**Background**

Roofers and cladding fitters fold flashing, fascia and trim on site from painted sheet. Carrying each piece back to a workshop costs half a day. They need a portable, hand-worked sheet metal brake with a slitter and a folding stand. The maker builds hand-worked machines for the building trades and expects to sell 2,000 a year.

**Goals**

- Fold and slit stock 3,000 mm long: steel to 0.7 mm and 400 MPa, aluminium to 1.0 mm.
- Take a sheet at least 430 mm in behind the bend, and open at least 50 mm for part-formed trim.
- Bend to at least 135 degrees, with flanges down to 15 mm and an inside radius of at most 3 mm. The painted face must stay unmarked.
- One person makes a bend a minute, with at most 250 N to clamp and 350 N to fold.
- The working height adjusts by at least 100 mm, also on uneven ground. The machine must not tip in use.

**Constraints**

- Complete mass at most 125 kg.
- It travels in a van with a load floor 3.6 m long, and is set up and packed without tools.
- It works outdoors, in rain and grit.
- Hand grips keep 25 mm from fixed parts throughout their travel, after EN ISO 13854.
- Factory cost: EUR 1,200 at most. Tooling must pay back within two years.
- Assembly is by two people, with no hand fitting of one part to another.

**Design reasoning**

**What three metres of steel asks for**

1. *Load case.* The heaviest sheet needs a plastic moment of 400 × 3,000 × 0.7² / 4 = 147 N m. If the folding face pushes 33 mm ahead of the bend, it pushes with 147 / 0.033 = 4.5 kN. The sheet's tail bears about 25 mm behind the bend, with 5.9 kN. The upper jaw has to hold down the sum, 10.3 kN.

2. *Length.* The jaws are 3,200 mm long. The slitter's rollers stand 28 mm ahead of its knives and 102 mm behind, so the spare 200 mm keeps all of them on the track through a 3,000 mm cut, if the sheet lies some 30 mm left of the middle. One piece of this length fits the van, so the jaws need no joint.

**Holding the sheet from behind**

3. *Eight C-frames, 410 mm apart.* The alternative is a jaw held only at its ends. For 1 mm of sag under 10.3 kN it needs 5 × 10,300 × 3,200³ / (384 × 210,000) = 2,100 cm⁴ in steel. That is an I-section of about 26 kg/m, and two such jaws weigh some 168 kg. C-frames shorten the span to 410 mm and limit the sheet's depth instead. Their throat ends 480 mm behind the bend.

4. *Cast frames.* The machine uses 16,000 frames a year. A die at, say, EUR 100,000 adds about EUR 3 to each over two years. Welded frames would distort and need correcting before machining. The casting is A380 with a 4.5 mm web, 5 mm behind the throat, and ribs mostly 3 mm thick. Only its seats, bores and screw holes are machined, so the frames line up without fitting.

5. *A toggle clamp.* A screw at each frame means walking the machine twice for every bend. Here one locking tube turns eight cranks of 26 mm, each with a 50 mm link, and stops 3 degrees past dead centre. Pairs of arms pivot 474 mm behind the bend and carry the clamp bar. The nose opens about 60 mm.

6. *Setting the grip.* A threaded stud in each link moves 0.75 mm a turn. The arms multiply this by 472 / 252, which gives 1.4 mm at the nose.

7. *Heavy hoops.* Locking takes an estimated 70 N m. The tops of the hoops' grips are 400 mm from the axis, so the pull there is 175 N. The hoops are steel tube 26 × 5, about 2.9 kg each. Laid back, they hold the clamp open with an estimated 7 N m to spare, or 5.5 N m with the slitter on. Tube with a 2 mm wall would take away 3.2 kg at 0.24 m, or 7.5 N m, and with the slitter on the clamp would fall shut.

**Folding without rubbing the paint**

8. *A hinge along the whole bend.* A leaf hung at its ends would span 3.2 m under 4.5 kN, and in aluminium would need about 2,700 cm⁴ for 1 mm of sag. Interleaved knuckles at 25 mm pitch carry it everywhere, so its box can be only 28 × 36 mm.

9. *A pin that moves.* Knuckles centred on the sheet's plane would stand in its way. A fixed pin 10.7 mm lower would slide the leaf some 9 mm along the flange by a right angle, and scrape it. The 3 mm pin therefore climbs slots of 8 mm radius through 60 degrees, and the leaf turns another 68.5 degrees about it. The slots slope 30 degrees at home, so the leaf's weight returns the pin at any friction below tan 30° = 0.58.

10. *Soft below, hard above.* A TPU strip pushes the painted sheet. The sheet folds round a stainless edge of 2 mm radius on a 20 degree nose.

**Cutting in the same set-up**

11. Two free 80 mm discs of hardened D2 shear the sheet 50 mm ahead of the bend. They overlap by 1 mm with a side gap of 0.06 mm, set by shims. The slitter rides on the clamp bar alone, so the clamp can open with it in place.

**Keeping it on its feet**

12. *Clamping.* The hoops' grips are 1.45 m above the floor, so 175 N tips with 254 N m about the front feet. The bare machine's weight resists with an estimated 455 N m.

13. *Folding.* At a right angle the hands are 1.22 m ahead of the rear feet. An estimated 460 N there makes 561 N m, against about 577 N m of weight. That is no margin, and past a right angle the pull grows, so a foot plate hooks onto the front legs and the user's own weight holds the machine down.

14. *Height.* Each leg has five holes 39 mm apart and leans 30 degrees, so the bed moves 4 × 39 × cos 30° = 135 mm. Each leg sets separately. The right rear foot also screws out by 39 mm, a whole step, for the gaps between the holes.

**How the pieces are made**

- Bed, leaf, clamp bar, locking tube, arms and rail: extruded 6061. Track, slots and hollows come from the die; cutting them in solid bar 3.2 m long would break the cost aim. Hinge notches are milled, and holes are drilled in jigs.
- Bed skin and nose edge: 0.5 mm stainless strip, roll-formed to hook on. On the jaws, hard metal is paid for only where the sheet slides or bends.
- Link studs: cold-headed, thread-rolled and hardened.
- Slitter handle: gravity die-cast, as only 2,000 are needed.
- Screw foot and its nut: turned from bar.
- Braces and foot-plate hooks: laser-cut and folded. Planks: punched and folded.
- End caps: moulded with crush ribs, so they need no glue.
- Bought: PTFE-lined bushes, ball bearings, wheels, rubber feet, snap buttons, pull pins and standard fasteners.

**Order of assembly**

1. Build the legs and welded stand heads. Add braces, wheels and foot plate.
2. Set the frames on the rear rail, press in their bushes, and bolt on the bed. Slide on its skin.
3. Fit strip, caps, handle stubs and latches to the leaf. Mesh it with the bed and feed in the hinge pin.
4. Bolt the arms over their pivot bushes, then add the clamp bar.
5. Pin the links to the arms, place the locking tube, and feed in its two rods.
6. Hook the brake onto the stand and clamp its rail. Fit hoops and bending handles.
7. Build the slitter separately and roll it on from the end.

**Check against the brief**

- 3,000 mm stock: met for length, with 3,200 mm. Slitting the rated sheets: to be tested.
- Depth behind the bend: met, 480 mm. Opening: met, about 60 mm at the rated setting.
- Bend angle: met for flanges up to about 260 mm; longer ones meet the hoops before 135 degrees. Whether that will do is for the buyer to say. Flanges up to about 75 mm reach 150 degrees. 15 mm flange: met for reach; the strip takes 10 mm.
- Inside radius: met by the 2 mm nose in light or short sheet. Probably missed over a full length of 0.7 mm steel. The grip is estimated at 5.5 to 7.8 kN against 10.3 kN, so the nose lifts 1 to 2 mm and the bend comes out rounder, most of all at short flanges. The buyer must choose between this and stiffer, heavier frames and arms.
- Unmarked paint: to be tested.
- Clamping force: 175 N estimated, to be tested. Over a full-length hem, hoops that reached only 328 mm from the axis would take about 300 N, unless the studs were first taken back half a turn. At 400 mm it is 300 × 328 / 400 = 246 N. That leaves 4 N on an estimate, so the pull must be measured over a hem, and the longer reach to the open hoops tried.
- Folding force: missed. The sheet alone takes 147 / 0.43 = 342 N; with weight and friction, 410 to 460 N is expected up to a right angle, and about 520 N at 150 degrees. Handles for 350 N at a right angle would be about 135 mm longer, but the inner ones already pass the brace by only 26 mm. Full lengths of the heaviest steel need two people. The handles must grow by 520 × 430 / 350 − 430 = 209 mm and lean forward, clear of the brace and the front wheel; the foot plate must reach out as much further, to keep the user's feet under the hands. This leaves nothing over if 520 N is too low a guess, so the pull at the longer handles must be measured.
- One bend a minute: to be tested.
- Height: met, 135 mm on level ground, and 3 × 39 × cos 30° = 101 mm where one step goes into levelling. Rougher ground leaves less, and the buyer must say how rough it gets. The wheels must come off for the two lowest steps. On uneven ground each leg sets in steps of 34 mm, which alone would leave smaller gaps under a foot to be packed. The right rear foot screws out along its leg by 34 / cos 30° = 39 mm, and closes them.
- Tipping: missed with studs set too far, otherwise to be tested. The estimated factor is 455 / 254 = 1.8 when clamping, but only 455 / (246 × 1.45) = 1.3 over a full-length hem if the studs are not taken back. When folding, the user must stand on the foot plate. Studs set a whole turn too far can lift the rear feet. The foot plate must brace the front legs against tipping forward too, and be tested with the studs so set.
- Mass: met as drawn, 117 kg. The changes below have 8 kg left between them, and must be weighed up before release. Van: met, 3,280 mm.
- Set-up without tools: met for unpacking and packing, with pins, buttons, wing screws and wing nuts; the bolted hoops stay on. Setting the grip for another sheet takes a spanner and a key. Whether that counts as set-up is a question to the buyer; if so, the studs and their locks must turn by hand.
- Rain and grit: to be tested. The bare knives need oil.
- Finger room: met at the open hoops, with over 75 mm. Not assured at the brace: 26 mm is drawn, but 0.3 mm of play on a 50 mm stub lets a handle's end swing some 2 mm nearer. The new handles must keep 25 mm with play and tolerances counted. The jaw itself remains a trap, and 5.5 / 0.4 = 14 N at a hoop can shut it. A catch must hold it open until both hoops are gripped.
- Cost and tooling payback: not costed; both must be worked out from suppliers' prices before release. Extruded profiles, cast frames and thin stainless skins serve them.
- No hand fitting: met. Studs, shims and eccentrics take up the tolerances. Assembly by two people: to be tried, above all the lift of the brake onto its stand.

Hoops let go on opening strike the frames' stops hard, so the user must keep hold of them. A damper must slow the locking tube both ways, but run free where the jaws grip, so that it adds nothing to the clamping pull.

**Changes not in the model yet**

- Holding up release: foot plate, jaw catch, damper, handles, the costing and the buyer's four answers.

design.py (build123d, millimetres) builds the pieces and their assembly, and ends with product, the parts list, where each made piece names the folder of its shop programs. Its other words: bodies: what moves as one, the first standing still; joins: how the copies of a body hold; joints: a tree, each at 0 in the pose drawn; flexible: thin and springy; stops: copies that meet at the end of a range; loops: pins that close a linkage; springs: their two ends; order: each copy with the way it comes from, and how far; show: about six seconds of the product at work; along: threaded on before the wire is fixed; in_place: wound, tied or threaded where it sits; carries: the load of its use; yearly: how many are made in a year; spec: the ratings, loads, sizes and flows of such a product; drives: what moves each axis; tools: tool points with their payload. Part 1 of 4:

FILE: design.py
"""Portable sheet metal brake, 3.2 m, with roller slitter and folding stand."""

from math import acos, atan2, cos, degrees, radians, sin, tan

from build123d import *


# Sections of the brake are (y, z) from the bending edge; a third number rounds that corner.
LENGTH = 3200
BED_HEIGHT = 920
EDGE_BREAK = 0.2

# ---- Fasteners, by thread
M3, M5, M6, M8, M10, M16 = 3, 5, 6, 8, 10, 16
CLEARANCE = {M5: 5.5, M6: 6.6, M8: 9, M10: 10.5, M16: 16.5}
HEX_FLATS = {M6: 10, M8: 13, M10: 16, M16: 24}
HEX_HEAD = {M6: 4, M8: 5.3, M10: 6.4, M16: 10}
BUTTON_HEAD = {M5: (9.5, 2.75, 3), M6: (10.5, 3.3, 4), M8: (14, 4.4, 5), M10: (17.5, 5.5, 6)}  # across, high, key
LOCK_NUT = {M6: (5.2, 7), M10: (8.4, 11.4), M16: (14.8, 19.6)}  # hexagon, overall
WASHER = {M5: (5.3, 10, 1), M6: (6.4, 12, 1.6), M10: (10.5, 20, 2), M16: (17, 30, 3)}  # bore, across, thick
LARGE_WASHER = {M6: (6.4, 18, 1.6), M8: (8.4, 24, 2), M10: (10.5, 30, 2.5)}
W5, W6, W16 = (WASHER[d][2] for d in (M5, M6, M16))
WAVE, WAVE_GAP = 0.5, 0.7  # a wave washer's strip, and the gap in which it presses

# ---- C-frames
FRAME_COUNT, FRAME_PITCH = 8, 410
FRAME_X = [(i - (FRAME_COUNT - 1) / 2) * FRAME_PITCH for i in range(FRAME_COUNT)]
FRAME_WIDTH = 56
FRAME_TOP, FRAME_BOTTOM, FRAME_RELIEF = 138, -85, 1
FRAME_KNEE_Y, FRAME_CHIN_Y, FRAME_CROWN_Y = 170, 262, 444
FRAME_TIP_BOTTOM = 93
FRAME_NAPE = (538, 80)
FRAME_ANKLE = (73, -43)  # from behind the bed's seat the lower arm deepens to its knee
THROAT_CENTRE, THROAT_RADIUS = (463, 12), 21  # a sheet on the bed goes in by 480 mm
THROAT_FLOOR_SLOPE, THROAT_ROOF_SLOPE = 2, 13
FRAME_WINDOWS, FRAME_WINDOW_D = [(336, 112), (388, 112)], 28
FRAME_WEB, FRAME_FLANGE, FRAME_RIB = 4.5, 5, 3
BACK_WEB, THROAT_FLANGE, HEEL_RIB_THICK = 5, 7, 4  # round the throat
POCKET_RADIUS, POCKET_FILLET, LEAST_POCKET_AREA = 1.5, 0.8, 120
CAST_RADIUS = 2
OUTER_DRAFT, POCKET_DRAFT = 1, 1.5
SEAT_STOCK, BORE_STOCK, FOOT_STOCK = 0.7, 0.3, 1
RIB_CENTRE, RING_RIB_RADIUS, PIVOT_RIB_ANGLE = (454, 6), 70, 57
NOSE_RIB_Y, UPPER_RIB_Y, LOWER_RIB_Y, KEEL_RIB_Y = 66, 422, 447, 260
SPOKE_RIBS = [(72, 64), (49, 110), (25, 106), (0, 120), (-31, 90), (-66, 100)]  # angle and reach from the ring's centre
SEAT_FRONT, SEAT_REAR, SEAT_TOP = 42, 64, -42  # the bed's seat
SEAT_RUNOUT, SEAT_PLAY = 70, 0.4
BED_BOLT_Y, BED_BOLT_Z, BED_BOLT_DEPTH = 53, -72, 14
BED_BOSS_D, BED_BOSS_LENGTH, CORED_LEAD_D = 12, 17, 4.6
FOOT_WIDTH, FOOT_THICK, FOOT_FLARE = 94, 5, 30  # the foot on the rear rail
FOOT_BOLT_X, FOOT_SPOT_D = 38, 14
FLARE_WAIST = (18, 34, 20)  # up the frame's back, from its middle, radius
LUG_WIDTH, LUG_RADIUS = 20, 10  # the lug for the locking tube
LUG_SLOPE = 25
LUG_STEP = (240, 119)  # from this corner the tip is no wider than the lug, and so clears the open locking tube
HORN_REACH, HORN_THICK, HORN_RAKE = 20, 5, 10  # the open locking tube lies on a horn behind each lug, so far from its pivot
HORN_RIB, HORN_RIB_SLOPE = 5, 20  # a rib over the web backs the horn against hoops that fly open

# ---- Bed and wear plate
BED_BOTTOM, BED_WALL = -88, 4
BED_FLANGE_END, BED_FLANGE_TOP = 62, -38
BED_FRONT = SEAT_FRONT - BED_WALL
BED_SILL = FRAME_BOTTOM - SEAT_PLAY
BED_TIP, BED_SHOULDER = -0.4, 35
BED_LAND, BED_DECK = 72, 3.5  # the sheet's tail bears on the deck, 25 mm and more behind the nose
BED_FRONT_SLOPE, BED_REAR_SLOPE = 45, 78
BED_UPPER_HOLLOW = [(7.5, -4, 1.2), (21.5, -18, 1.5), (35, -18, 1.5), (32, -4, 2)]
BED_LOWER_HOLLOW = [(23, -21, 1.5), (23, -32, 1.5), (BED_FRONT, -49, 1.2), (BED_FRONT, -33, 4), (35.5, -21, 2)]
REST_LIP_THICK, REST_LIP_BOTTOM = 3, -58  # the leaf rests on this lip and its latches catch behind it
REST_LIP_ROOT, BED_HAUNCH = -37, -54
LINER, LIP_RADIUS, WEAR_LIP = 0.5, 0.7, 4.5

# ---- Rear rail
RAIL_SIZE, RAIL_WALL, RAIL_CORNER = 46, 3, 5
RAIL_PAD, RAIL_PAD_WIDTH, RAIL_FILLET = 7, 12, 1.5
RAIL_FRONT = 532
RAIL_REAR, RAIL_TOP = RAIL_FRONT + RAIL_SIZE, BED_BOTTOM + RAIL_SIZE
RAIL_Y, RAIL_Z = RAIL_FRONT + RAIL_SIZE / 2, BED_BOTTOM + RAIL_SIZE / 2
RAIL_PORT_X, RAIL_PORT_D = 1560, 25
RAIL_SEAT_RADIUS = 4
FRAME_HEEL = (RAIL_REAR - RAIL_SEAT_RADIUS, RAIL_TOP - SEAT_STOCK)
HEEL_RIB = [(484, FRAME_BOTTOM + FRAME_RELIEF), (RAIL_FRONT, RAIL_TOP + 4), (559, 0)]  # it leads the back's thrust past the rail's notch

# ---- End caps
CAP_THICK, CAP_BEVEL = 3, 3
CAP_DEPTH, CAP_WALL, CAP_CORNER = 12, 2, 3
CAP_DRAFT, CAP_FILLET, CAP_PLAY = 0.5, 0.6, 0.8
CAP_RIB_PITCH, CAP_RIB_ROOT, CAP_RIB_TIP = 6, 1.1, 0.7

# ---- Moving hinge
NOSE_RADIUS = 2
JAW_GAP = 0.25  # less than the thinnest sheet
KNUCKLE_PITCH, KNUCKLE_PLAY = 25, 0.5
KNUCKLE_COUNT = LENGTH // KNUCKLE_PITCH
KNUCKLE_GAP = KNUCKLE_PITCH / 2 + KNUCKLE_PLAY
KNUCKLE_RADIUS, KNUCKLE_NECK = 3.5, 5.2
KNUCKLE_SWEEP, BURR_GROOVE, BURR_RADIUS = 90, 5, 0.6  # the groove behind the knuckles takes the wear plate's lip, and burrs
BED_NOTCH_DEPTH, NOTCH_REACH = 15, 20
LEAF_NOTCH_WIDTH, LEAF_NOTCH_HEIGHT, LEAF_NOTCH_FLOOR = 10, 12, -16.6
HINGE_PIN_D, HINGE_BORE = 3, 3.7  # an extruded bore that is 0.4 small still passes the pin
HINGE_PIN_PROUD, HINGE_PIN_POINT = 4, 1
PIN_CLIP_D, PIN_CLIP_THICK, PIN_CLIP_BITE = 9.7, 0.4, 0.06
# The slots slope 30 degrees at their home end and stand upright at the top, so the leaf's weight brings the pin home at any friction under 0.58.
# The pin goes in with a dry PTFE film; bare, it has 0.3 to 0.5. The knuckles stand less than 8 mm out, and leave a short flange to the strip.
SLOT_CENTRE, SLOT_RADIUS = (4, -3.8), 8
SLOT_START, SLOT_SWEEP = 240, 60

# ---- Leaf and contact strip
LEAF_BOTTOM, LEAF_BOX_TOP, LEAF_DEPTH = -82, -46, 28
LEAF_FRONT = -8  # the leaf's weight hangs just ahead of the pin, and so lays it against the bed
LEAF_REAR = LEAF_FRONT + LEAF_DEPTH
LEAF_WEB, LEAF_WALL, LEAF_CORNER = 5, 3.5, 3
LEAF_DECK = 5  # floor and roof of the box take the stubs' leverage
LEAF_HOLLOW = ((LEAF_FRONT + LEAF_WEB + LEAF_REAR - LEAF_WALL) / 2, (LEAF_BOTTOM + LEAF_BOX_TOP) / 2)
LEAF_STEM, LEAF_SHOULDER, LEAF_NECK = 6, -29, -20.5  # the stem rises from the box to the knuckles
LEAF_VALLEY, LEAF_CHIN, LEAF_ARM = -18.5, -16, 5.5  # the head carries the strip, which reaches in under the bed's knuckles
LEAF_FOLD, LEAF_SWING_BACK = 68.5, 21
STRIP_SEAT, STRIP_SEAT_WIDTH, STRIP_SLOPE = (-6.2, -17.8), 29, 150
STRIP_WIDTH, STRIP_THICK, STRIP_PROUD = 31, 3, 40
BEAD_AT, BEAD_DEPTH = 21, 3.6
BEAD_D, BEAD_NECK, BEAD_PLAY = 3.6, 1.6, 0.6  # the bead slides in freely
BEAD_SCREW_X = 1585  # and a set screw nips each end

# ---- Bending handles, and the stubs that carry them and the hoops
HANDLE_COUNT, HANDLE_PITCH, HANDLE_Y = 4, 644, LEAF_HOLLOW[0]  # the outer two pass the stand with 30 mm for the fingers
HANDLE_X = [(i - (HANDLE_COUNT - 1) / 2) * HANDLE_PITCH for i in range(HANDLE_COUNT)]
HANDLE_D, HANDLE_LENGTH, TUBE_WALL = 30, 410, 2
HANDLE_BORE = HANDLE_D - 2 * TUBE_WALL
HANDLE_FLUTES, HANDLE_FLUTE_RADIUS, HANDLE_FLUTE_DEPTH = 8, 3, 0.5
STUB_LENGTH, STUB_PLAY, STUB_CHAMFER = 50, 0.3, 1
HANDLE_NECK_D, HOOP_NECK_D, NECK_PLAY = 17, 16, 0.1
STUB_HOLE_DEPTH = 21
STUB_PIN_AT, PIN_HOLE = 20, 6.4
NECK_PIN_AT, NECK_PIN_D = 7.5, 4  # a spring pin keeps the stub from turning in the leaf
CLEVIS_D, CLEVIS_LENGTH = 6, 35  # clevis pin ISO 2341 B
CLEVIS_HEAD_D, CLEVIS_HEAD, CLEVIS_EYE_D = 10, 2, 1.8
RING_D, RING_WIRE = 25, 1.2

# ---- Leaf latches: they hold the bare leaf in transport, and are opened before the handles go on
LATCH_X, LATCH_Z = 1525, -71
LATCH_WIDTH, LATCH_THICK = 12, 5
LATCH_NOSE, LATCH_TAIL = 17, 52
LATCH_SPACER, LATCH_OVERSWING = 3.5, 26
LATCH_HOLE, LATCH_SPOT_D, LATCH_SPOT = 5.2, 11, 2.2

# ---- Clamp bar, nose strip and rule
NOSE_ANGLE, CLAMP_FOOT = 20, 28
HEEL_ANGLE, HEEL_HEIGHT = 115, 4.5
SLOPE_START, SLOPE_ANGLE = (19, 11), 30
BAR_KNEE, BAR_REAR, BAR_UNDERSIDE = 76, 127, 33
BAR_RIB, BAR_RIB_PITCH, BAR_RIB_COUNT = 2.5, 17.5, 3  # under the flange, beside the screws' heads
TRACK_CENTRE, TRACK_RADIUS = (72, 44), 3
TRACK_TILT, TRACK_ROOT = 60, 12
UNDERCUT_AT, UNDERCUT_WIDTH, UNDERCUT_DEPTH, UNDERCUT_RADIUS = -3, 4, 2.5, 0.4  # a groove under the track's bead takes the slitter's keeper
NOSE_STRIP_END, RECESS_PLAY = 26.5, 0.2
FLUTE_AT, FLUTE_PITCH, FLUTE_COUNT = 37, 4.5, 4
FLUTE_RADIUS, FLUTE_DEPTH = 1.3, 0.8
RULE_AT, RULE_RECESS = 19, 0.5
RULE_WIDTH, RULE_THICK, RULE_STEP = 13, 0.3, 10
TICK_WIDTH, TICK_DEPTH = 0.6, 0.1
SHORT_TICK, LONG_TICK = 4, 8

# ---- Pivot arms
ARM_FRONT, ARM_REAR = 81, 506
ARM_BOTTOM, ARM_TOP = 41, 86
ARM_MITRE, ARM_LAND, ARM_CORNER = 50, 3, 9
ARM_WEB, ARM_BULB, ARM_BULB_THICK = 5, 9, 7
ARM_FLANGE, ARM_FLANGE_THICK = 31, 4.5
ARM_LIP, ARM_LIP_THICK = 7, 3
ARM_GAP = FRAME_WIDTH + 1
ARM_GRIP = ARM_GAP + 2 * ARM_WEB
ARM_SCREW_X, ARM_SCREW_Y = 46, (97, 117)
ARM_PIVOT = (474, 66)
BUSH_D, BUSH_PLAY, PIVOT_HOLE = 14, 0.05, 10.2

# ---- Toggle lock
# It opens the nose by 60 mm, and is drawn unsprung. For the rated sheet each stud is let out until the nose just nips it, and then
# by 1.7 turns: frames and arms spring 2.4 mm and grip with 7.8 kN, which takes 70 N m with friction, or 88 N at each hoop.
# That pull makes 254 N m about the front feet, against 455 N m of the bare machine's weight.
# Both stops are on the locking tube, so at any setting of the studs the open hoops' grips stay over 75 mm off the frames.
LOCK_PIVOT, CRANK, LOCK_SWING = (226, 130), 26, 94
LINK_LENGTH, LINK_LEAN = 50, 4.5  # the crank locks 3 degrees past dead centre
CRANK_PIN = (LOCK_PIVOT[0], LOCK_PIVOT[1] - CRANK)

# ---- Locking tube, from its pivot, and its two rods
LOCK_LENGTH, LOCK_FRONT, LOCK_WALL = 3040, -41, 3
LOCK_FACET, LOCK_CORNER = 10, 6
LOBE_RADIUS, LOCK_WAIST = 8, 2
LOCK_FLUTE_Y, LOCK_FLUTE_RADIUS, LOCK_FLUTE_DEPTH = -9, 2.5, 1.5  # along the top, between the body and the upper lobe
FRAME_TIP = LOCK_PIVOT[0] + LOBE_RADIUS
NOTCH_KNEE, NOTCH_SLOPE = (-LUG_RADIUS - 0.5, -20), 45
LOCK_REAR_HOLLOW = [(-LOBE_RADIUS, -22, 2), (-2, -16, 2), (-2, -10, 2), (NOTCH_KNEE[0], -2, 1)]  # between the lobes
LOCK_NOTCH_WIDTH = LUG_WIDTH + 1.5
TIP_DRAFT = LOCK_NOTCH_WIDTH / 2 * tan(radians(OUTER_DRAFT))  # the locking tube stops on the drafted tip, each side of the lug
PIVOT_ROD_D = 10
ROD_D, ROD_BORE, ROD_LENGTH = 8, 8.1, LOCK_LENGTH - 0.5
ROD_PLAY, ROD_SLIT, ROD_CHAMFER = 0.3, 4.5, 0.5
ROD_SCREW_X, ROD_SCREW_LENGTH = 1490, 3
RODS = [(0, PIVOT_ROD_D), (-CRANK, ROD_D)]
DRY_BUSH_WALL, DRY_BUSH_PLAY, DRY_BUSH_PRESS = 1, 0.05, 0.04  # PTFE-lined wrapped bushes ISO 3547 for both rods and the link pins
LUG_BORE, LINK_EYE_BORE = (d + 2 * DRY_BUSH_WALL for _, d in RODS)

# ---- Adjustable links: z from the link pin to the lower rod, on which line the stud lies
LINK_HEAD_WIDTH, LINK_EYE_RADIUS = 16, 7.5
LINK_BLOCK_TOP, LINK_BLOCK_FRONT, LINK_BLOCK_WALL = 26, -12, 4
LINK_HOLE_DEPTH, LINK_PLAY = 18, 0.3
LINK_BLOCK_WIDTH = ARM_GAP - 2 * LINK_PLAY
LINK_PIN_D, LINK_PIN_LENGTH = 8, ARM_GRIP + 3.5
LINK_SHANK_D = LINK_PIN_D - 0.05  # before plating; it then runs free in its bushes
LINK_PIN_HEAD_D, LINK_PIN_HEAD = 11, 2
CLIP_D, CLIP_THICK = 12, 0.7  # E-clip DIN 6799 6
CLIP_GROOVE_D, CLIP_GROOVE, CLIP_GROOVE_AT = 6, 0.75, ARM_GRIP + 0.7
STUD_Z = 29.5  # a spanner on the leaning hexagon rises over the arms
STUD_D, STUD_PITCH, STUD_THREAD = M10, 0.75, 18
STUD_FLATS, STUD_HEX, STUD_CHAMFER = 13, 5, 0.8
STUD_NECK_D, STUD_NECK = 7.5, 3.7
STUD_HEAD_D, STUD_HEAD = 11, 3
STUD_HEIGHT = STUD_HEX + STUD_NECK + STUD_HEAD
STUD_SCREW_Z, STUD_SCREW_LENGTH = 20, 6
SLOT_LIP, SLOT_PLAY = 3, 0.4

# ---- Hoop handles
HOOP_X, HOOP_Y, HOOP_SPAN = 615, -23, 615
HOOP_D, HOOP_WALL = 26, 5
HOOP_BORE = HOOP_D - 2 * HOOP_WALL
HOOP_SHOULDER, HOOP_SLOPE, HOOP_BEND = 228, 30, 90  # the grips' tops are 400 mm from the locking tube's axis
GRIP_D, GRIP_BORE, GRIP_REACH = 33, 25, 240

# ---- Slitter: x from the knives' axes
SLITTER_X, SLITTER_OFF = -1270, -520
CUT_Y = -50  # the lower knife's screw rises clear of the leaf when the clamp opens

# ---- Knife block
BLOCK_LEFT, BLOCK_RIGHT, BLOCK_CORNER = -44, 114, 4
BLOCK_TOP, BLOCK_BOTTOM, BLOCK_THICK = 84, -80, 26
BLOCK_FRONT, BLOCK_REAR = CUT_Y - BLOCK_THICK / 2, CUT_Y + BLOCK_THICK / 2
BLOCK_CHAMFER, BLOCK_HEEL, BLOCK_TAIL = 22, (8, BLOCK_BOTTOM), (BLOCK_RIGHT, -44)
MOUTH, MOUTH_END = 12, 10
MOUTH_FLARE, MOUTH_LEAD = 5, 20
PASSAGE, CHUTE, CHUTE_SLOPE = 6, 10, 17
CHUTE_LIP = (18, 2.5)  # the chute's roof starts above the offcut, and leads it down
POCKET_D, POCKET_PAST, POCKET_OPEN = 82, 0.5, (0, 28)
BLOCK_SCREW_X, BLOCK_SCREW_Y, BLOCK_HOLE_DEPTH = (-30, 60), CUT_Y + 7, 18

# ---- Knives
KNIFE_D, KNIFE_THICK, KNIFE_RELIEF = 80, 12, 10
KNIFE_OVERLAP, KNIFE_GAP = 1, 0.03
KNIFE_Z = (KNIFE_D - KNIFE_OVERLAP) / 2
BEARINGS = {3200: (10, 16, 30, 14), 688: (8, 10.6, 16, 5)}  # bore, inner ring, outside and width, to ISO 15
BEARING_D, BEARING_WIDTH = BEARINGS[3200][2:]
KNIFE_SEAT_D = BEARING_D - 0.02  # press seat for a double-row angular contact bearing 3200, which keeps the knife from rocking
KNIFE_LIP_D, KNIFE_LIP = 24, 2
KNIFE_HUB_D, KNIFE_HUB = 40, 14
SEAT_LEAD, SEAT_RELIEF = 0.5, (1.5, 0.3)
KNIFE_BEARING_AT = POCKET_PAST + KNIFE_GAP + KNIFE_LIP
SHIM_BORE, SHIM_D, SHIM = 10.1, 16, 0.2  # a thicker or thinner shim sets the knives' gap
SPACER_LENGTH = KNIFE_BEARING_AT - SHIM
SPACER_BORE, SPACER_D = 10.2, 15

# ---- Carriage and rollers
CARRIAGE_LEFT, CARRIAGE_LENGTH = -46, 166
CARRIAGE_TOP, CARRIAGE_ROOF, CARRIAGE_EAVE = 108, (28, 58), (90, 82)
CARRIAGE_WALL, CARRIAGE_PAD, CARRIAGE_FLOOR = 5, 8, 62
SUPPORT_RIB, RIB_CLEARANCE = 19, 3  # up the clamp bar's slope, and over it
ROLLER_X = (-28, 102)
ROLLER_D, ROLLER_WIDTH, ROLLER_CHAMFER = 22, 9, 0.5
ROLLER_RIM_D, GROOVE_RADIUS = 28, TRACK_RADIUS + 0.1
ROLLER_BEARING = BEARINGS[688][3]
ROLLER_SEAT_D = BEARINGS[688][2] - 0.08  # press seat for a bearing 688
ROLLER_LIP_D, ROLLER_LIP = 13.5, (ROLLER_WIDTH - ROLLER_BEARING) / 2
ECCENTRIC_FLATS, ECCENTRIC_HEX = 14, 4.5  # the hexagon also keeps the tyre on its bearing
ECCENTRIC_COLLAR_D, ECCENTRIC_SHOULDER = 9.8, 7
ECCENTRIC_D, ECCENTRIC_LENGTH = BEARINGS[688][0] - 0.01, ECCENTRIC_SHOULDER + ROLLER_BEARING - 0.2
ECCENTRIC_BORE, ECCENTRICITY = 5.2, 0.5
ROLLER_AT = ECCENTRIC_SHOULDER + ROLLER_BEARING / 2
KEEPER_X, KEEPER_LENGTH, KEEPER_SCREW_PITCH = 60, 50, 30
KEEPER_HEIGHT, KEEPER_THICK, KEEPER_PLAY = 25, 5, 0.5
KEEPER_LEAD, KEEPER_LEAD_ANGLE = 8, 10

# ---- Slitter handle
GRAB_X, GRAB_Z = 100, 151
GRAB_FRONT, GRAB_REAR = -91, 58
GRAB_D, GRAB_END_RADIUS, GRAB_BLEND = 26, 10, 2
GRAB_FRONT_LEG = [(-67, 86, 19, 5), (-69, 98, 20, 9), (-76, 116, 20, 11), (-81, 134, 20, 12), (-80, GRAB_Z, 17, 11)]  # ovals: y, z, width, thickness
GRAB_REAR_LEG = [(48, 106, 22, 18), (48, 125, 20, 15), (46, GRAB_Z, 18, 14)]
GRAB_FOOT, GRAB_FOOT_SPAN, GRAB_SPOT_D = 8, (58, 90), 12
GRAB_FRONT_SCREW_Z, GRAB_REAR_SCREW_Y = 68, GRAB_REAR_LEG[0][0]
GRAB_STOCK, GRAB_DRAFT, GRAB_HOLE_DEPTH = 1.5, 2, 17

# ---- Stand. A leg's own axes: origin in the foot, z up the leg, y toward the middle of the stand.
STAND_X, STAND_Y = 900, 290
FOOT_SPREAD, LEG_ANGLE = 500, 30

# ---- Stand heads
BEAM_WIDTH, BEAM_HEIGHT = 35, 40
BEAM_WALL, BEAM_CORNER = 2.5, 3
BEAM_FRONT, BEAM_REAR = 28, 615
BEAM_TOP = BED_HEIGHT + BED_BOTTOM
BEAM_BOTTOM = BEAM_TOP - BEAM_HEIGHT
GUSSET_BOTTOM, GUSSET_TOP, GUSSET_THICK = 680, 824, 3
STRAP_LENGTH, STRAP_WIDTH, STRAP_THICK = 92, 40, 6
STRAP_INSET = 3
HOOK_HEEL, HOOK_HEIGHT = 85, 9
HOOK_REACH, HOOK_PLAY, HOOK_WIDTH = 12, 0.4, 24
CLAMP_BOLT_Y, CLAMP_THICK, CLAMP_WIDTH = RAIL_REAR + 9, 8, 40
CLAMP_HEEL_Y, CLAMP_HEEL = CLAMP_BOLT_Y + 16, 6
CLAMP_LIP, CLAMP_LIP_DEPTH, CLAMP_PLAY = 5, 7, 0.3

# ---- Legs and feet
LEG_WIDTH, LEG_WALL, LEG_ROUND = 34, 1.8, 14
LEG_OUT, LEG_IN = -17, 35
LEG_END, LEG_MITRE = 195, 15
LEG_GROOVE_Y, LEG_GROOVE_RADIUS, LEG_GROOVE_DEPTH = 12, 3, 2
LEG_PIVOT, LEG_SHOULDER = (9, 862), 2.5
INNER_D = 28
INNER_PLAY, INNER_LENGTH = 0.4, 410
FOOT_RADIUS, FOOT_SOCKET, FOOT_BORE = 18, 22, 27.3
FOOT_COLLAR_D, FOOT_COLLAR = 41, 10
FOOT_NUT, FOOT_NUT_RIM, FOOT_NUT_PRESS, FOOT_THREAD = 28, 3, 0.05, 62  # screwed out by a whole height step, the right rear foot still has 23 mm of thread in its nut

# ---- Snap buttons for the height, and pull pins for folding
BUTTON_AT, HEIGHT_STEP, HEIGHT_HOLES = 325, 39, 5
BUTTON_D, BUTTON_PROUD = 8, 2
BUTTON_HOLE, BUTTON_TIP = BUTTON_D + 0.2, BUTTON_PROUD - LEG_OUT
SPRING_SPREAD, SPRING_LENGTH = 11, 58
SPRING_WIDTH, SPRING_THICK, SPRING_PAD = 8.5, 0.6, 6
CATCH_AT, CATCH_HOLE = 797, 8.2
PULL_PIN_D, PULL_PIN_LENGTH = 7.95, 50
PULL_PIN_HEAD_D, PULL_PIN_HEAD = 11, 8

# ---- Braces
BRACE_AT, BRACE_THICK = 425, 3  # low enough to leave over 25 mm for the fingers behind the inner handles
BRACE_WIDTH, BRACE_FLANGE = 72, 16
BRACE_EAR, EAR_WIDTH = 46, 82
BRACE_BOLT_Y, BRACE_BOLT_PITCH = 22, 46
SLEEVE_D, SLEEVE_WALL, SLEEVE_HOLE = 10, 1.5, 10.2
SLEEVE_LENGTH = LEG_WIDTH - 0.2
BRACE_REACH = STAND_X - LEG_WIDTH / 2 - 2
BRACE_LENGTH = 2 * (STAND_X + BRACE_THICK) + LEG_WIDTH
EAR_NECK = BRACE_WIDTH - 4 * BRACE_THICK
EAR_BOLT_Z = BRACE_BOLT_Y - LEG_IN - BRACE_THICK

# ---- Wheels: tyre 4.10/3.50-4, offset hub on a 16 mm axle
WHEEL_OFFSET, AXLE_Z = 260, 128
TYRE_D, TYRE_WIDTH = 254, 85
TYRE_BEAD, TYRE_SHOULDER = 58, 38
TYRE_GROOVES = [(8, 0), (22, 4)]  # from the middle plane, and below the crown
TYRE_GROOVE_WIDTH, TYRE_GROOVE_DEPTH = 3, 2.5
TYRE_BLOCKS, TYRE_BLOCK_ARC = 24, (14, 42)  # each cross groove starts at this angle of the shoulder, and runs so far
RIM_D, RIM_BOLT_RADIUS, RIM_BOLT_COUNT = 126, 33, 4
HUB_LENGTH, HUB_END = 62, 45
VALVE_D, VALVE_LENGTH, VALVE_TILT = 8, 46, 45

# ---- Wheel brackets
FLAT_WIDTH, FLAT_THICK = 30, 10  # bright flat EN 10278 h11, annealed; its bare tongue slides in the leg's channel
FLAT_BEND, FLAT_DROP = 20, 24
EYE_D, EYE_THICK = 42, 8
FLAT_TONGUE, WING_SCREW_AT, WING_SCREW_LENGTH = 100, LEG_END + 55, 12

# ---- Foot plate: it lies on the floor and hooks onto the front legs from the right; x and y from the middle of a front foot
TREAD_X, TREAD_WIDTH, TREAD_THICK = 27, 46, 5
TREAD_RISE, TREAD_HOOK_Z = 70, 72
TREAD_NOTCH, TREAD_NOTCH_RADIUS, TREAD_LEAD = 37, 12, 3
TREAD_FINGER, TREAD_TIP, TREAD_SHOULDER = 30, -26, 18
TREAD_OFF, TREAD_VEER = 160, 5
TREAD_PIN_AT, TREAD_PIN_D, TREAD_PIN_LENGTH = 42.5, 8, 45  # each fork lies on a spring pin through its leg, and so holds it down
SPRING_PIN_WALL, SPRING_PIN_SLOT = {NECK_PIN_D: 0.8, TREAD_PIN_D: 1.5}, 1  # ISO 8752
PLANK_Y, PLANK_BOLT_PITCH = (-52, -146), 24
PLANK_LENGTH = 2 * STAND_X + TREAD_WIDTH
PLANK_WIDTH, PLANK_DEPTH = 60, 28
PLANK_LIP, PLANK_THICK = 10, 2
DIMPLE_PITCH, DIMPLE_COUNT, DIMPLE_ROWS = 50, 35, 26
DIMPLE_D, DIMPLE_HEIGHT, DIMPLE_HOLE = 9, 1.5, 5
DRAIN_D = 9

SIDES = (-1, 1)
FROM_BASE = (Align.CENTER, Align.CENTER, Align.MIN)
FROM_TOP = (Align.CENTER, Align.CENTER, Align.MAX)
LEFT, RIGHT, FRONT, REAR, DOWN, UP = (-1, 0, 0), (1, 0, 0), (0, -1, 0), (0, 1, 0), (0, 0, -1), (0, 0, 1)


def step(start, angle, along, aside=0):
    """The point that lies so far along a slanted line, and so far to its left."""
    c, s = cos(radians(angle)), sin(radians(angle))
    return start[0] + along * c - aside * s, start[1] + along * s + aside * c


def on_slope(along, above=0):
    return step(SLOPE_START, SLOPE_ANGLE, along, above)


def on_track(along, ahead=0):
    """From the middle of the track's bead, up its stem."""
    return step(TRACK_CENTRE, TRACK_TILT, along, ahead)


def on_bed_front(y):
    return y, -LINER - (y - BED_TIP) * tan(radians(BED_FRONT_SLOPE))


def on_seat(along, above=0):
    return step(STRIP_SEAT, STRIP_SLOPE, along, -above)


def on_nose(along, above=0):
    """From the corner in which the nose strip's two outer faces would meet."""
    return step((NOSE_RADIUS - NOSE_RADIUS / tan(radians(NOSE_ANGLE / 2)), JAW_GAP), NOSE_ANGLE, along, above)


def nose_corner(inset):
    radius = NOSE_RADIUS - inset
    return NOSE_RADIUS - radius / tan(radians(NOSE_ANGLE / 2)), JAW_GAP + inset, radius


def on_leg(inward, along):
    """(y, z) of a point of a front leg, from the middle of its foot."""
    return step((0, 0), -LEG_ANGLE, inward, along)


def on_stand(inward, along):
    """The same point, from the floor under the middle of the stand."""
    y, z = on_leg(inward, along)
    return y - FOOT_SPREAD, z + FOOT_RADIUS


HINGE_PIN = step(SLOT_CENTRE, SLOT_START, SLOT_RADIUS)
BEAD, LEAF_CREST = on_seat(BEAD_AT, -BEAD_DEPTH), on_seat(STRIP_SEAT_WIDTH)
LINK_PIN = step(CRANK_PIN, 90 - LINK_LEAN, -LINK_LENGTH)
FOLD_PIVOT = on_stand(*LEG_PIVOT)
LEG_TOP = LEG_PIVOT[1] + BEAM_BOTTOM - FOLD_PIVOT[1]
STRAP_AT = (GUSSET_BOTTOM - on_stand(LEG_OUT, 0)[1]) / cos(radians(LEG_ANGLE))


def facing(point, way):
    """A place whose z axis points the given way."""
    return Plane(point, x_dir=REAR if abs(way[0]) == 1 else RIGHT, z_dir=way).location


def outline(*corners):
    """A polygon whose corners with a third number are rounded to that radius."""
    with BuildSketch() as sketch:
        Polygon(*[corner[:2] for corner in corners], align=None)
        for u, v, *radius in corners:
            if radius:
                fillet(sketch.vertices().sort_by_distance((u, v, 0))[0], radius[0])
    return sketch.sketch


def folded(thickness, *middle):
    """The section of a bent strip, from its middle line and that line's bend radii."""
    ways = [degrees(atan2(b[1] - a[1], b[0] - a[0])) for a, b in zip(middle, middle[1:])]
    sides = {1: [], -1: []}
    for corner, before, after in zip(middle, ways[:1] + ways, ways + ways[-1:]):
        turn = (after - before + 180) % 360 - 180
        for side, points in sides.items():
            point = step(corner, before + turn / 2, 0, side * thickness / 2 / cos(radians(turn / 2)))
            points.append((*point, *[r - side * (1 if turn > 0 else -1) * thickness / 2 for r in corner[2:]]))
    return outline(*sides[-1], *sides[1][::-1])


def turned(*corners):
    with BuildPart() as body:
        revolve(Plane.XZ * outline(*corners), Axis.Z)
    return body.part


def bar_between(a, b, width):
    way = degrees(atan2(b[1] - a[1], b[0] - a[0]))
    return outline(step(a, way, 0, -width / 2), step(b, way, 0, -width / 2), step(b, way, 0, width / 2), step(a, way, 0, width / 2))


# ---------------------------------------------------------------- frame, bed and rail

def frame_outline(tip=FRAME_TIP):
    """The casting at its parting plane, with stock on the seats."""
    lower, upper = THROAT_FLOOR_SLOPE, THROAT_ROOF_SLOPE
    throat = step(THROAT_CENTRE, (lower - upper) / 2, THROAT_RADIUS / sin(radians((lower + upper) / 2)))
    knee, chin = ((y, throat[1] + (throat[0] - y) * tan(radians(slope))) for y, slope in ((FRAME_KNEE_Y, -lower), (FRAME_CHIN_Y, upper)))
    front, low, high = SEAT_FRONT - SEAT_STOCK, FRAME_BOTTOM - SEAT_STOCK, SEAT_TOP + SEAT_STOCK
    tip -= TIP_DRAFT
    return outline(
        (front, low, 2), (SEAT_REAR, low, 4), (SEAT_RUNOUT, FRAME_BOTTOM + FRAME_RELIEF, 4), (RAIL_FRONT + SEAT_STOCK, FRAME_BOTTOM + FRAME_RELIEF, 3),
        (RAIL_FRONT + SEAT_STOCK, RAIL_TOP - SEAT_STOCK, RAIL_SEAT_RADIUS - SEAT_STOCK), (*FRAME_HEEL, 1), (*FRAME_NAPE, 40),
        (FRAME_CROWN_Y, FRAME_TOP, 45), (tip, FRAME_TOP, 2), (tip, FRAME_TIP_BOTTOM, 5), (*chin, 40), (*throat, THROAT_RADIUS), (*knee, 200),
        (*FRAME_ANKLE, 6), (SEAT_REAR, high, 2), (front, high, 2))


def foot_outline(inset=0):
    """With stock underneath, and on top for the spot faces."""
    front, rear, low, high = RAIL_FRONT + CAST_RADIUS, RAIL_REAR, RAIL_TOP - FOOT_STOCK, RAIL_TOP + FOOT_THICK + FOOT_STOCK
    with BuildSketch() as foot:
        with Locations(((front + rear) / 2, (low + high) / 2)):
            RectangleRounded(rear - front - 2 * inset, high - low - 2 * inset, CAST_RADIUS - inset)
    return foot.sketch


def frame_lug():
    """The eye for the pivot rod, and the horn that stops the locking tube; the underside runs into the tip with a fillet."""
    low, high = (step(LOCK_PIVOT, angle, LUG_RADIUS) for angle in (-90, 90 - LUG_SLOPE))
    tip, heel = FRAME_TIP - TIP_DRAFT, low[1] - 2 * CAST_RADIUS
    lean = 180 - LOCK_SWING
    gusset = radians(lean + LUG_SLOPE)
    root = step(LOCK_PIVOT, lean, (LUG_RADIUS + LOBE_RADIUS * cos(gusset)) / sin(gusset), -LOBE_RADIUS)
    face, back = (step(LOCK_PIVOT, lean, HORN_REACH, -LOBE_RADIUS - behind) for behind in (0, HORN_THICK))
    foot = (back[0] + (back[1] - FRAME_TOP) * tan(radians(HORN_RAKE)), FRAME_TOP)
    toe, sole = foot[0] + 2 * CAST_RADIUS, FRAME_TOP - FRAME_FLANGE / 2
    horn = [(tip + 1, sole), (toe, sole), (toe, FRAME_TOP), *[(*corner, CAST_RADIUS) for corner in (foot, back, face, root)]]
    crest = step(back, lean, -CAST_RADIUS / 2, CAST_RADIUS)
    tail = crest[0] + (crest[1] - sole) / tan(radians(HORN_RIB_SLOPE))
    with BuildPart() as lug:
        with BuildSketch():
            with Locations(LOCK_PIVOT):
                Circle(LUG_RADIUS)
            add(outline(low, (tip, low[1], CAST_RADIUS), (tip, heel), (tip + 1, heel), *horn, high))
        extrude(amount=LUG_WIDTH / 2)
        draft(lug.faces().filter_by(Plane.XY, reverse=True), Plane.XY, OUTER_DRAFT)
        extrude(outline(crest, (crest[0], sole), (tail, sole)), HORN_RIB / 2, taper=OUTER_DRAFT)
    return lug.part


def frame_pockets():
    """What lies between the flanges and the ribs, at the face of the frame. The rib round the throat runs on along the lower arm."""
    keel, fork = (step(RIB_CENTRE, angle, RING_RIB_RADIUS) for angle in (-90, degrees(acos((UPPER_RIB_Y - RIB_CENTRE[0]) / RING_RIB_RADIUS))))
    ribs = [(keel, (NOSE_RIB_Y, keel[1])), ((UPPER_RIB_Y, FRAME_TOP), fork), (ARM_PIVOT, step(ARM_PIVOT, PIVOT_RIB_ANGLE, RING_RIB_RADIUS))]
    ribs += [((y, FRAME_BOTTOM), (y, top)) for y, top in ((NOSE_RIB_Y, 0), (KEEL_RIB_Y, keel[1]), (LOWER_RIB_Y, 0))]
    ribs += [(RIB_CENTRE, step(RIB_CENTRE, angle, reach)) for angle, reach in SPOKE_RIBS]
    with BuildSketch() as sharp:
        add(offset(frame_outline(FRAME_TIP + FRAME_RIB - FRAME_FLANGE), -FRAME_FLANGE, mode=Mode.PRIVATE))
        add(foot_outline(FRAME_WIDTH / 2 * tan(radians(OUTER_DRAFT))), mode=Mode.SUBTRACT)
        for a, b in ribs:
            add(bar_between(a, b, FRAME_RIB), mode=Mode.SUBTRACT)
        add(folded(HEEL_RIB_THICK, *HEEL_RIB), mode=Mode.SUBTRACT)
        with BuildSketch(mode=Mode.SUBTRACT):
            with Locations(RIB_CENTRE):
                Circle(RING_RIB_RADIUS + FRAME_RIB / 2)
                Circle(RING_RIB_RADIUS - FRAME_RIB / 2, mode=Mode.SUBTRACT)
                Rectangle(2 * RING_RIB_RADIUS, 2 * RING_RIB_RADIUS, align=Align.MAX, mode=Mode.SUBTRACT)
            with Locations(THROAT_CENTRE):
                Circle(THROAT_RADIUS + THROAT_FLANGE)
            with Locations(ARM_PIVOT):
                Circle(BUSH_D / 2 + FRAME_FLANGE)
    pockets = [face for face in sharp.faces() if face.area > LEAST_POCKET_AREA]
    return [Face(face.outer_wire().offset_2d(-POCKET_RADIUS).offset_2d(POCKET_RADIUS)) for face in pockets]


def pocket_core(pocket):
    """The die steel that forms one pocket: drafted, and rounded at its floor."""
    web = BACK_WEB if pocket.center().X > THROAT_CENTRE[0] else FRAME_WEB
    with BuildPart() as core:
        extrude(Pos(0, 0, FRAME_WIDTH / 2) * (pocket if pocket.normal_at().Z < 0 else -pocket), (FRAME_WIDTH - web) / 2, taper=POCKET_DRAFT)
        fillet(core.faces().sort_by(Axis.Z)[0].edges(), POCKET_FILLET)
    return core.part


BED_BOLT_SEATS = [facing((BED_BOLT_Y, SEAT_TOP, 0), (0, 1, 0)), facing((SEAT_FRONT, BED_BOLT_Z, 0), (-1, 0, 0))]


def cored_lead():
    """The pin of a slide, which cores the boss for a bed bolt."""
    mouth = CORED_LEAD_D / 2
    return turned((0, 1), (mouth, 1), (mouth - BED_BOLT_DEPTH * tan(radians(POCKET_DRAFT)), 1 - BED_BOLT_DEPTH, 1), (0, 1 - BED_BOLT_DEPTH))


def foot_flare():
    """The rear flange widens into the foot."""
    up_the_back = Vector(*FRAME_NAPE) - Vector(*FRAME_HEEL)
    back = Plane(FRAME_HEEL, x_dir=up_the_back, z_dir=UP)
    start, end = FOOT_THICK, FOOT_THICK + FOOT_FLARE
    edge = outline((0, 0), (end, 0), (end, FRAME_WIDTH / 2 - 1), FLARE_WAIST, (start, FOOT_WIDTH / 2 - 1), (0, FOOT_WIDTH / 2 - 1))
    with BuildPart() as flare:
        extrude(back * outline((start, 0), (end, 0), (end, FRAME_FLANGE), (start, FRAME_FLANGE)), FOOT_WIDTH / 2, taper=OUTER_DRAFT)
        extrude(back * (Plane.XZ * edge), 2 * FRAME_FLANGE, both=True, mode=Mode.INTERSECT)
    return flare.part


def frame_casting():
    """The die casting; it is drawn along z, which lies along the brake."""
    half = FRAME_WIDTH / 2
    cores = [pocket_core(pocket) for pocket in frame_pockets()]
    with BuildPart() as casting:
        extrude(frame_outline(), half, taper=OUTER_DRAFT)
        add(cores, mode=Mode.SUBTRACT)
        with BuildSketch(Plane.XY.offset(LUG_WIDTH / 2)):
            with Locations(LUG_STEP):
                RectangleRounded(3 * LUG_RADIUS, 3 * LUG_RADIUS, CAST_RADIUS / 2, align=(Align.MAX, Align.MIN))
        extrude(amount=half, taper=-POCKET_DRAFT, mode=Mode.SUBTRACT)
        extrude(foot_outline(), FOOT_WIDTH / 2, taper=OUTER_DRAFT)
        add(foot_flare())
        add(frame_lug())
        rib_flank = casting.faces().sort_by_distance((LUG_STEP[0] + HORN_THICK, FRAME_TOP + CAST_RADIUS, HORN_RIB / 2))[0]
        fillet(rib_flank.edges().sort_by(SortBy.LENGTH)[:-1], POCKET_FILLET)  # the root of the horn's rib
        with Locations(*FRAME_WINDOWS):
            Cone(FRAME_WINDOW_D / 2, FRAME_WINDOW_D / 2 + 0.2, FRAME_WEB / 2, align=FROM_BASE, mode=Mode.SUBTRACT)
        for centre, bore, depth in ((ARM_PIVOT, BUSH_D, half), (LOCK_PIVOT, LUG_BORE, LUG_WIDTH / 2)):
            with Locations(centre):
                Cone(bore / 2 - BORE_STOCK - depth * tan(radians(POCKET_DRAFT)), bore / 2 - BORE_STOCK, depth, align=FROM_BASE, mode=Mode.SUBTRACT)
        mirror(about=Plane.XY)
        boss = turned((0, 0), (BED_BOSS_D / 2, 0), (BED_BOSS_D / 2, -BED_BOSS_LENGTH, BED_BOSS_D / 2 - 0.5), (0, -BED_BOSS_LENGTH))
        add([seat * boss for seat in BED_BOLT_SEATS])
        add([seat * cored_lead() for seat in BED_BOLT_SEATS], mode=Mode.SUBTRACT)
    return casting.part


def make_c_frame():
    """The casting, milled for the bed and the rail, and bored for the arms' bush and the pivot rod."""
    front, rear, low, high = SEAT_FRONT - BED_WALL, RAIL_REAR + BED_WALL, FRAME_BOTTOM - BED_WALL, SEAT_TOP + BED_WALL
    bed_seat = outline((front, low), (SEAT_RUNOUT, low), (SEAT_RUNOUT, FRAME_BOTTOM), (SEAT_FRONT, FRAME_BOTTOM), (SEAT_FRONT, SEAT_TOP),
                       (SEAT_RUNOUT, SEAT_TOP), (SEAT_RUNOUT, high), (front, high))
    rail_seat = outline((RAIL_FRONT, low), (rear, low), (rear, RAIL_TOP), (RAIL_FRONT, RAIL_TOP, RAIL_SEAT_RADIUS))
    with BuildPart() as frame:
        add(frame_casting())
        extrude(bed_seat, FOOT_WIDTH, both=True, mode=Mode.SUBTRACT)
        extrude(rail_seat, FOOT_WIDTH, both=True, mode=Mode.SUBTRACT)
        with Locations(ARM_PIVOT):
            Hole(BUSH_D / 2, FRAME_WIDTH)
        with Locations(LOCK_PIVOT):
            Hole(LUG_BORE / 2, FRAME_WIDTH)
        with Locations(*BED_BOLT_SEATS):
            Cylinder(M6 / 2, BED_BOLT_DEPTH, align=FROM_TOP, mode=Mode.SUBTRACT)
        with Locations(*[facing((RAIL_Y, RAIL_TOP + FOOT_THICK, side * FOOT_BOLT_X), (0, 1, 0)) for side in SIDES]):
            Hole(CLEARANCE[M6] / 2, FOOT_THICK + FOOT_STOCK)
            Cylinder(FOOT_SPOT_D / 2, 3 * FOOT_STOCK, align=FROM_BASE, mode=Mode.SUBTRACT)
    return frame.part


def bed_body():
    lip, under = LEAF_REAR + REST_LIP_THICK, -LINER - BED_DECK
    heel = BED_SHOULDER + (under - BED_FLANGE_TOP) / tan(radians(BED_REAR_SLOPE))
    return outline(
        (BED_TIP, -LINER, LIP_RADIUS), (*on_bed_front(LEAF_REAR), 3), (LEAF_REAR, REST_LIP_BOTTOM, 1), (lip, REST_LIP_BOTTOM, 1), (lip, REST_LIP_ROOT, 0.4),
        (BED_FRONT, BED_HAUNCH, 3), (BED_FRONT, BED_BOTTOM, 1), (BED_FLANGE_END, BED_BOTTOM, 0.5), (BED_FLANGE_END, BED_SILL, 0.5),
        (SEAT_FRONT, BED_SILL), (SEAT_FRONT, SEAT_TOP), (BED_FLANGE_END, SEAT_TOP, 0.5), (BED_FLANGE_END, BED_FLANGE_TOP, 0.5), (heel, BED_FLANGE_TOP, 4),
        (BED_SHOULDER, under, 3), (BED_LAND - BED_DECK / tan(radians(BED_FRONT_SLOPE)), under, 1), (BED_LAND, -LINER, LIP_RADIUS))


def bed_section():
    knuckle, slot = (CenterArc(SLOT_CENTRE, SLOT_RADIUS, SLOT_START - SLOT_SWEEP, sweep) for sweep in (KNUCKLE_SWEEP, SLOT_SWEEP))
    keel = step(SLOT_CENTRE, -90, SLOT_RADIUS + KNUCKLE_RADIUS)
    with BuildSketch() as section:
        add(bed_body())
        SlotArc(knuckle, 2 * KNUCKLE_RADIUS)
        add(outline((-KNUCKLE_RADIUS, -BURR_GROOVE), HINGE_PIN, keel, (BED_NOTCH_DEPTH, keel[1]), (BED_NOTCH_DEPTH, -BURR_GROOVE)))
        root = section.vertices().sort_by_distance((BED_NOTCH_DEPTH, keel[1], 0))[0]
        fillet([root, *section.edges().sort_by_distance((NOSE_RADIUS, -BURR_GROOVE, 0))[0].vertices()], BURR_RADIUS)
        SlotArc(slot, HINGE_BORE, mode=Mode.SUBTRACT)
        add([outline(*BED_UPPER_HOLLOW), outline(*BED_LOWER_HOLLOW)], mode=Mode.SUBTRACT)
    return section.sketch


BED_NOTCH = [on_bed_front(BED_NOTCH_DEPTH), on_bed_front(-KNUCKLE_RADIUS), (-NOTCH_REACH, 0), (-NOTCH_REACH, -NOTCH_REACH)]


def make_bed():
    """The lower jaw; its front lip is notched into the fixed knuckles of the hinge. The top bolts' holes are drilled from below, through both flanges."""
    with BuildPart() as bed:
        extrude(Plane.YZ * bed_section(), LENGTH / 2, both=True)
        notch = extrude(Plane.YZ * outline(*BED_NOTCH), KNUCKLE_GAP / 2, both=True, mode=Mode.PRIVATE)
        with GridLocations(KNUCKLE_PITCH, 0, KNUCKLE_COUNT + 1, 1):
            add(notch, mode=Mode.SUBTRACT)
        with Locations(*[(x, BED_BOLT_Y, z) for x in FRAME_X for z in (BED_BOTTOM, BED_FLANGE_TOP)],
                       *[facing((x, BED_FRONT, BED_BOLT_Z), FRONT) for x in FRAME_X]):
            Cylinder(CLEARANCE[M6] / 2, 3 * BED_WALL, mode=Mode.SUBTRACT)
    return bed.part

def wear_plate_line():
    half = LINER / 2
    beyond = half / tan(radians(BED_FRONT_SLOPE / 2))
    front, rear = (BED_TIP - beyond, -half), (BED_LAND + beyond, -half)
    return [step(front, -BED_FRONT_SLOPE, WEAR_LIP), (*front, LIP_RADIUS + half), (*rear, LIP_RADIUS + half), step(rear, BED_FRONT_SLOPE, -WEAR_LIP)]


def make_wear_plate():
    """A stainless skin on the bed, hooked over both edges of the deck."""
    with BuildPart() as plate:
        extrude(Plane.YZ * folded(LINER, *wear_plate_line()), LENGTH / 2, both=True)
    return plate.part


def rail_section():
    """Square tube with a pad for the threads inside its top and bottom walls."""
    inside = RAIL_SIZE - 2 * RAIL_WALL
    with BuildSketch() as section:
        RectangleRounded(RAIL_SIZE, RAIL_SIZE, RAIL_CORNER)
        RectangleRounded(inside, inside, RAIL_FILLET, mode=Mode.SUBTRACT)
        with GridLocations(0, RAIL_SIZE - RAIL_PAD, 1, 2):
            RectangleRounded(RAIL_PAD_WIDTH, RAIL_PAD, RAIL_FILLET)
    return section.sketch


def make_rear_rail():
    """It ties the frames' heels together, and is the grip for carrying."""
    with BuildPart() as rail:
        extrude(Plane.YZ * rail_section(), LENGTH / 2, both=True)
        with Locations(*[(x + side * FOOT_BOLT_X, 0, RAIL_SIZE / 2) for x in FRAME_X for side in SIDES]):
            Cylinder(M6 / 2, RAIL_PAD + 1, align=FROM_TOP, mode=Mode.SUBTRACT)
        with Locations(*[facing((side * RAIL_PORT_X, 0, 0), FRONT) for side in SIDES]):
            Cylinder(RAIL_PORT_D / 2, RAIL_SIZE, mode=Mode.SUBTRACT)
    return rail.part


def end_cap(plate, spigot):
    """A soft moulded plate under z = 0 with a hollow, drafted spigot on it, whose ribs are squeezed by 0.3 to 0.7 mm."""
    with BuildPart() as cap:
        extrude(-plate.face(), CAP_THICK, taper=CAP_BEVEL)
        extrude(spigot, CAP_DEPTH, taper=CAP_DRAFT)
        shoulder = cap.faces().filter_by(Plane.XY).sort_by(Axis.Z)[1]
        fillet(shoulder.inner_wires()[0].edges(), CAP_FILLET)
        core = offset(spigot, -CAP_WALL, mode=Mode.PRIVATE).face()
        extrude(Pos(0, 0, CAP_DEPTH) * -core, CAP_DEPTH, taper=2 * CAP_DRAFT, mode=Mode.SUBTRACT)
        fillet(cap.faces(Select.LAST).sort_by(Axis.Z)[0].edges(), CAP_FILLET)
        sides = [(side, round(side.length / CAP_RIB_PITCH)) for side in spigot.edges().filter_by(GeomType.LINE)]
        with Locations(*[side @ ((i + 0.5) / ribs) for side, ribs in sides for i in range(ribs)]):
            Cone(CAP_RIB_ROOT, CAP_RIB_TIP, CAP_DEPTH - CAP_WALL, align=FROM_BASE)
    return cap.part


def make_rail_cap():
    spigot = RectangleRounded(RAIL_SIZE - 2 * RAIL_WALL - CAP_PLAY, RAIL_SIZE - 2 * RAIL_PAD - CAP_PLAY, CAP_CORNER)
    return end_cap(RectangleRounded(RAIL_SIZE, RAIL_SIZE, RAIL_CORNER), spigot)


# ---------------------------------------------------------------- leaf

def keyhole(play=0):
    """The strip's bead, or its groove, against whose rear wall the set screws press it."""
    mouth, centre = (on_seat(BEAD_AT + play / 2, above) for above in (1, -BEAD_DEPTH))
    with BuildSketch() as sketch:
        add(bar_between(mouth, centre, BEAD_NECK + play))
        with Locations(centre):
            Circle((BEAD_D + play) / 2)
    return sketch.sketch


def leaf_section():
    rise, run, under = sin(radians(STRIP_SLOPE)), cos(radians(STRIP_SLOPE)), on_seat(0, -LEAF_ARM)
    valley = on_seat((LEAF_VALLEY - STRIP_SEAT[1]) / rise)
    chin, throat = (on_seat(along, -LEAF_ARM) for along in ((LEAF_CHIN - under[1]) / rise, (LEAF_FRONT - under[0]) / run))
    front, rear = (HINGE_PIN[0] + side * KNUCKLE_NECK / 2 for side in SIDES)
    back = LEAF_FRONT + LEAF_STEM
    box = [(LEAF_FRONT, LEAF_BOTTOM, LEAF_CORNER), (LEAF_REAR, LEAF_BOTTOM, LEAF_CORNER), (LEAF_REAR, LEAF_BOX_TOP, LEAF_CORNER)]
    stem = [(back, LEAF_BOX_TOP, 1.5), (back, LEAF_SHOULDER, 15), (rear, LEAF_NECK, 6), (rear, HINGE_PIN[1]), (front, HINGE_PIN[1])]
    head = [(front, LEAF_VALLEY, 1), (*valley, 2), (*LEAF_CREST, 0.6), (LEAF_CREST[0], LEAF_CHIN, 4), (*chin, 4), (*throat, 10)]
    with BuildSketch() as section:
        add(outline(*box, *stem, *head))
        with Locations(HINGE_PIN):
            Circle(KNUCKLE_RADIUS)
            Circle(HINGE_BORE / 2, mode=Mode.SUBTRACT)
        add(keyhole(BEAD_PLAY), mode=Mode.SUBTRACT)
        with Locations(LEAF_HOLLOW):
            RectangleRounded(LEAF_DEPTH - LEAF_WEB - LEAF_WALL, LEAF_BOX_TOP - LEAF_BOTTOM - 2 * LEAF_DECK, 1, mode=Mode.SUBTRACT)
    return section.sketch


LEAF_NOTCH = [(HINGE_PIN[0] + side * LEAF_NOTCH_WIDTH / 2, LEAF_NOTCH_FLOOR + z)
              for side, z in ((-1, 0), (1, 0), (1, LEAF_NOTCH_HEIGHT), (-1, LEAF_NOTCH_HEIGHT))]
NECK_PINS = [facing((x, LEAF_FRONT, LEAF_BOTTOM + NECK_PIN_AT), REAR) for x in HANDLE_X]
BEAD_SCREWS = [facing((side * BEAD_SCREW_X, *BEAD), FRONT) for side in SIDES]
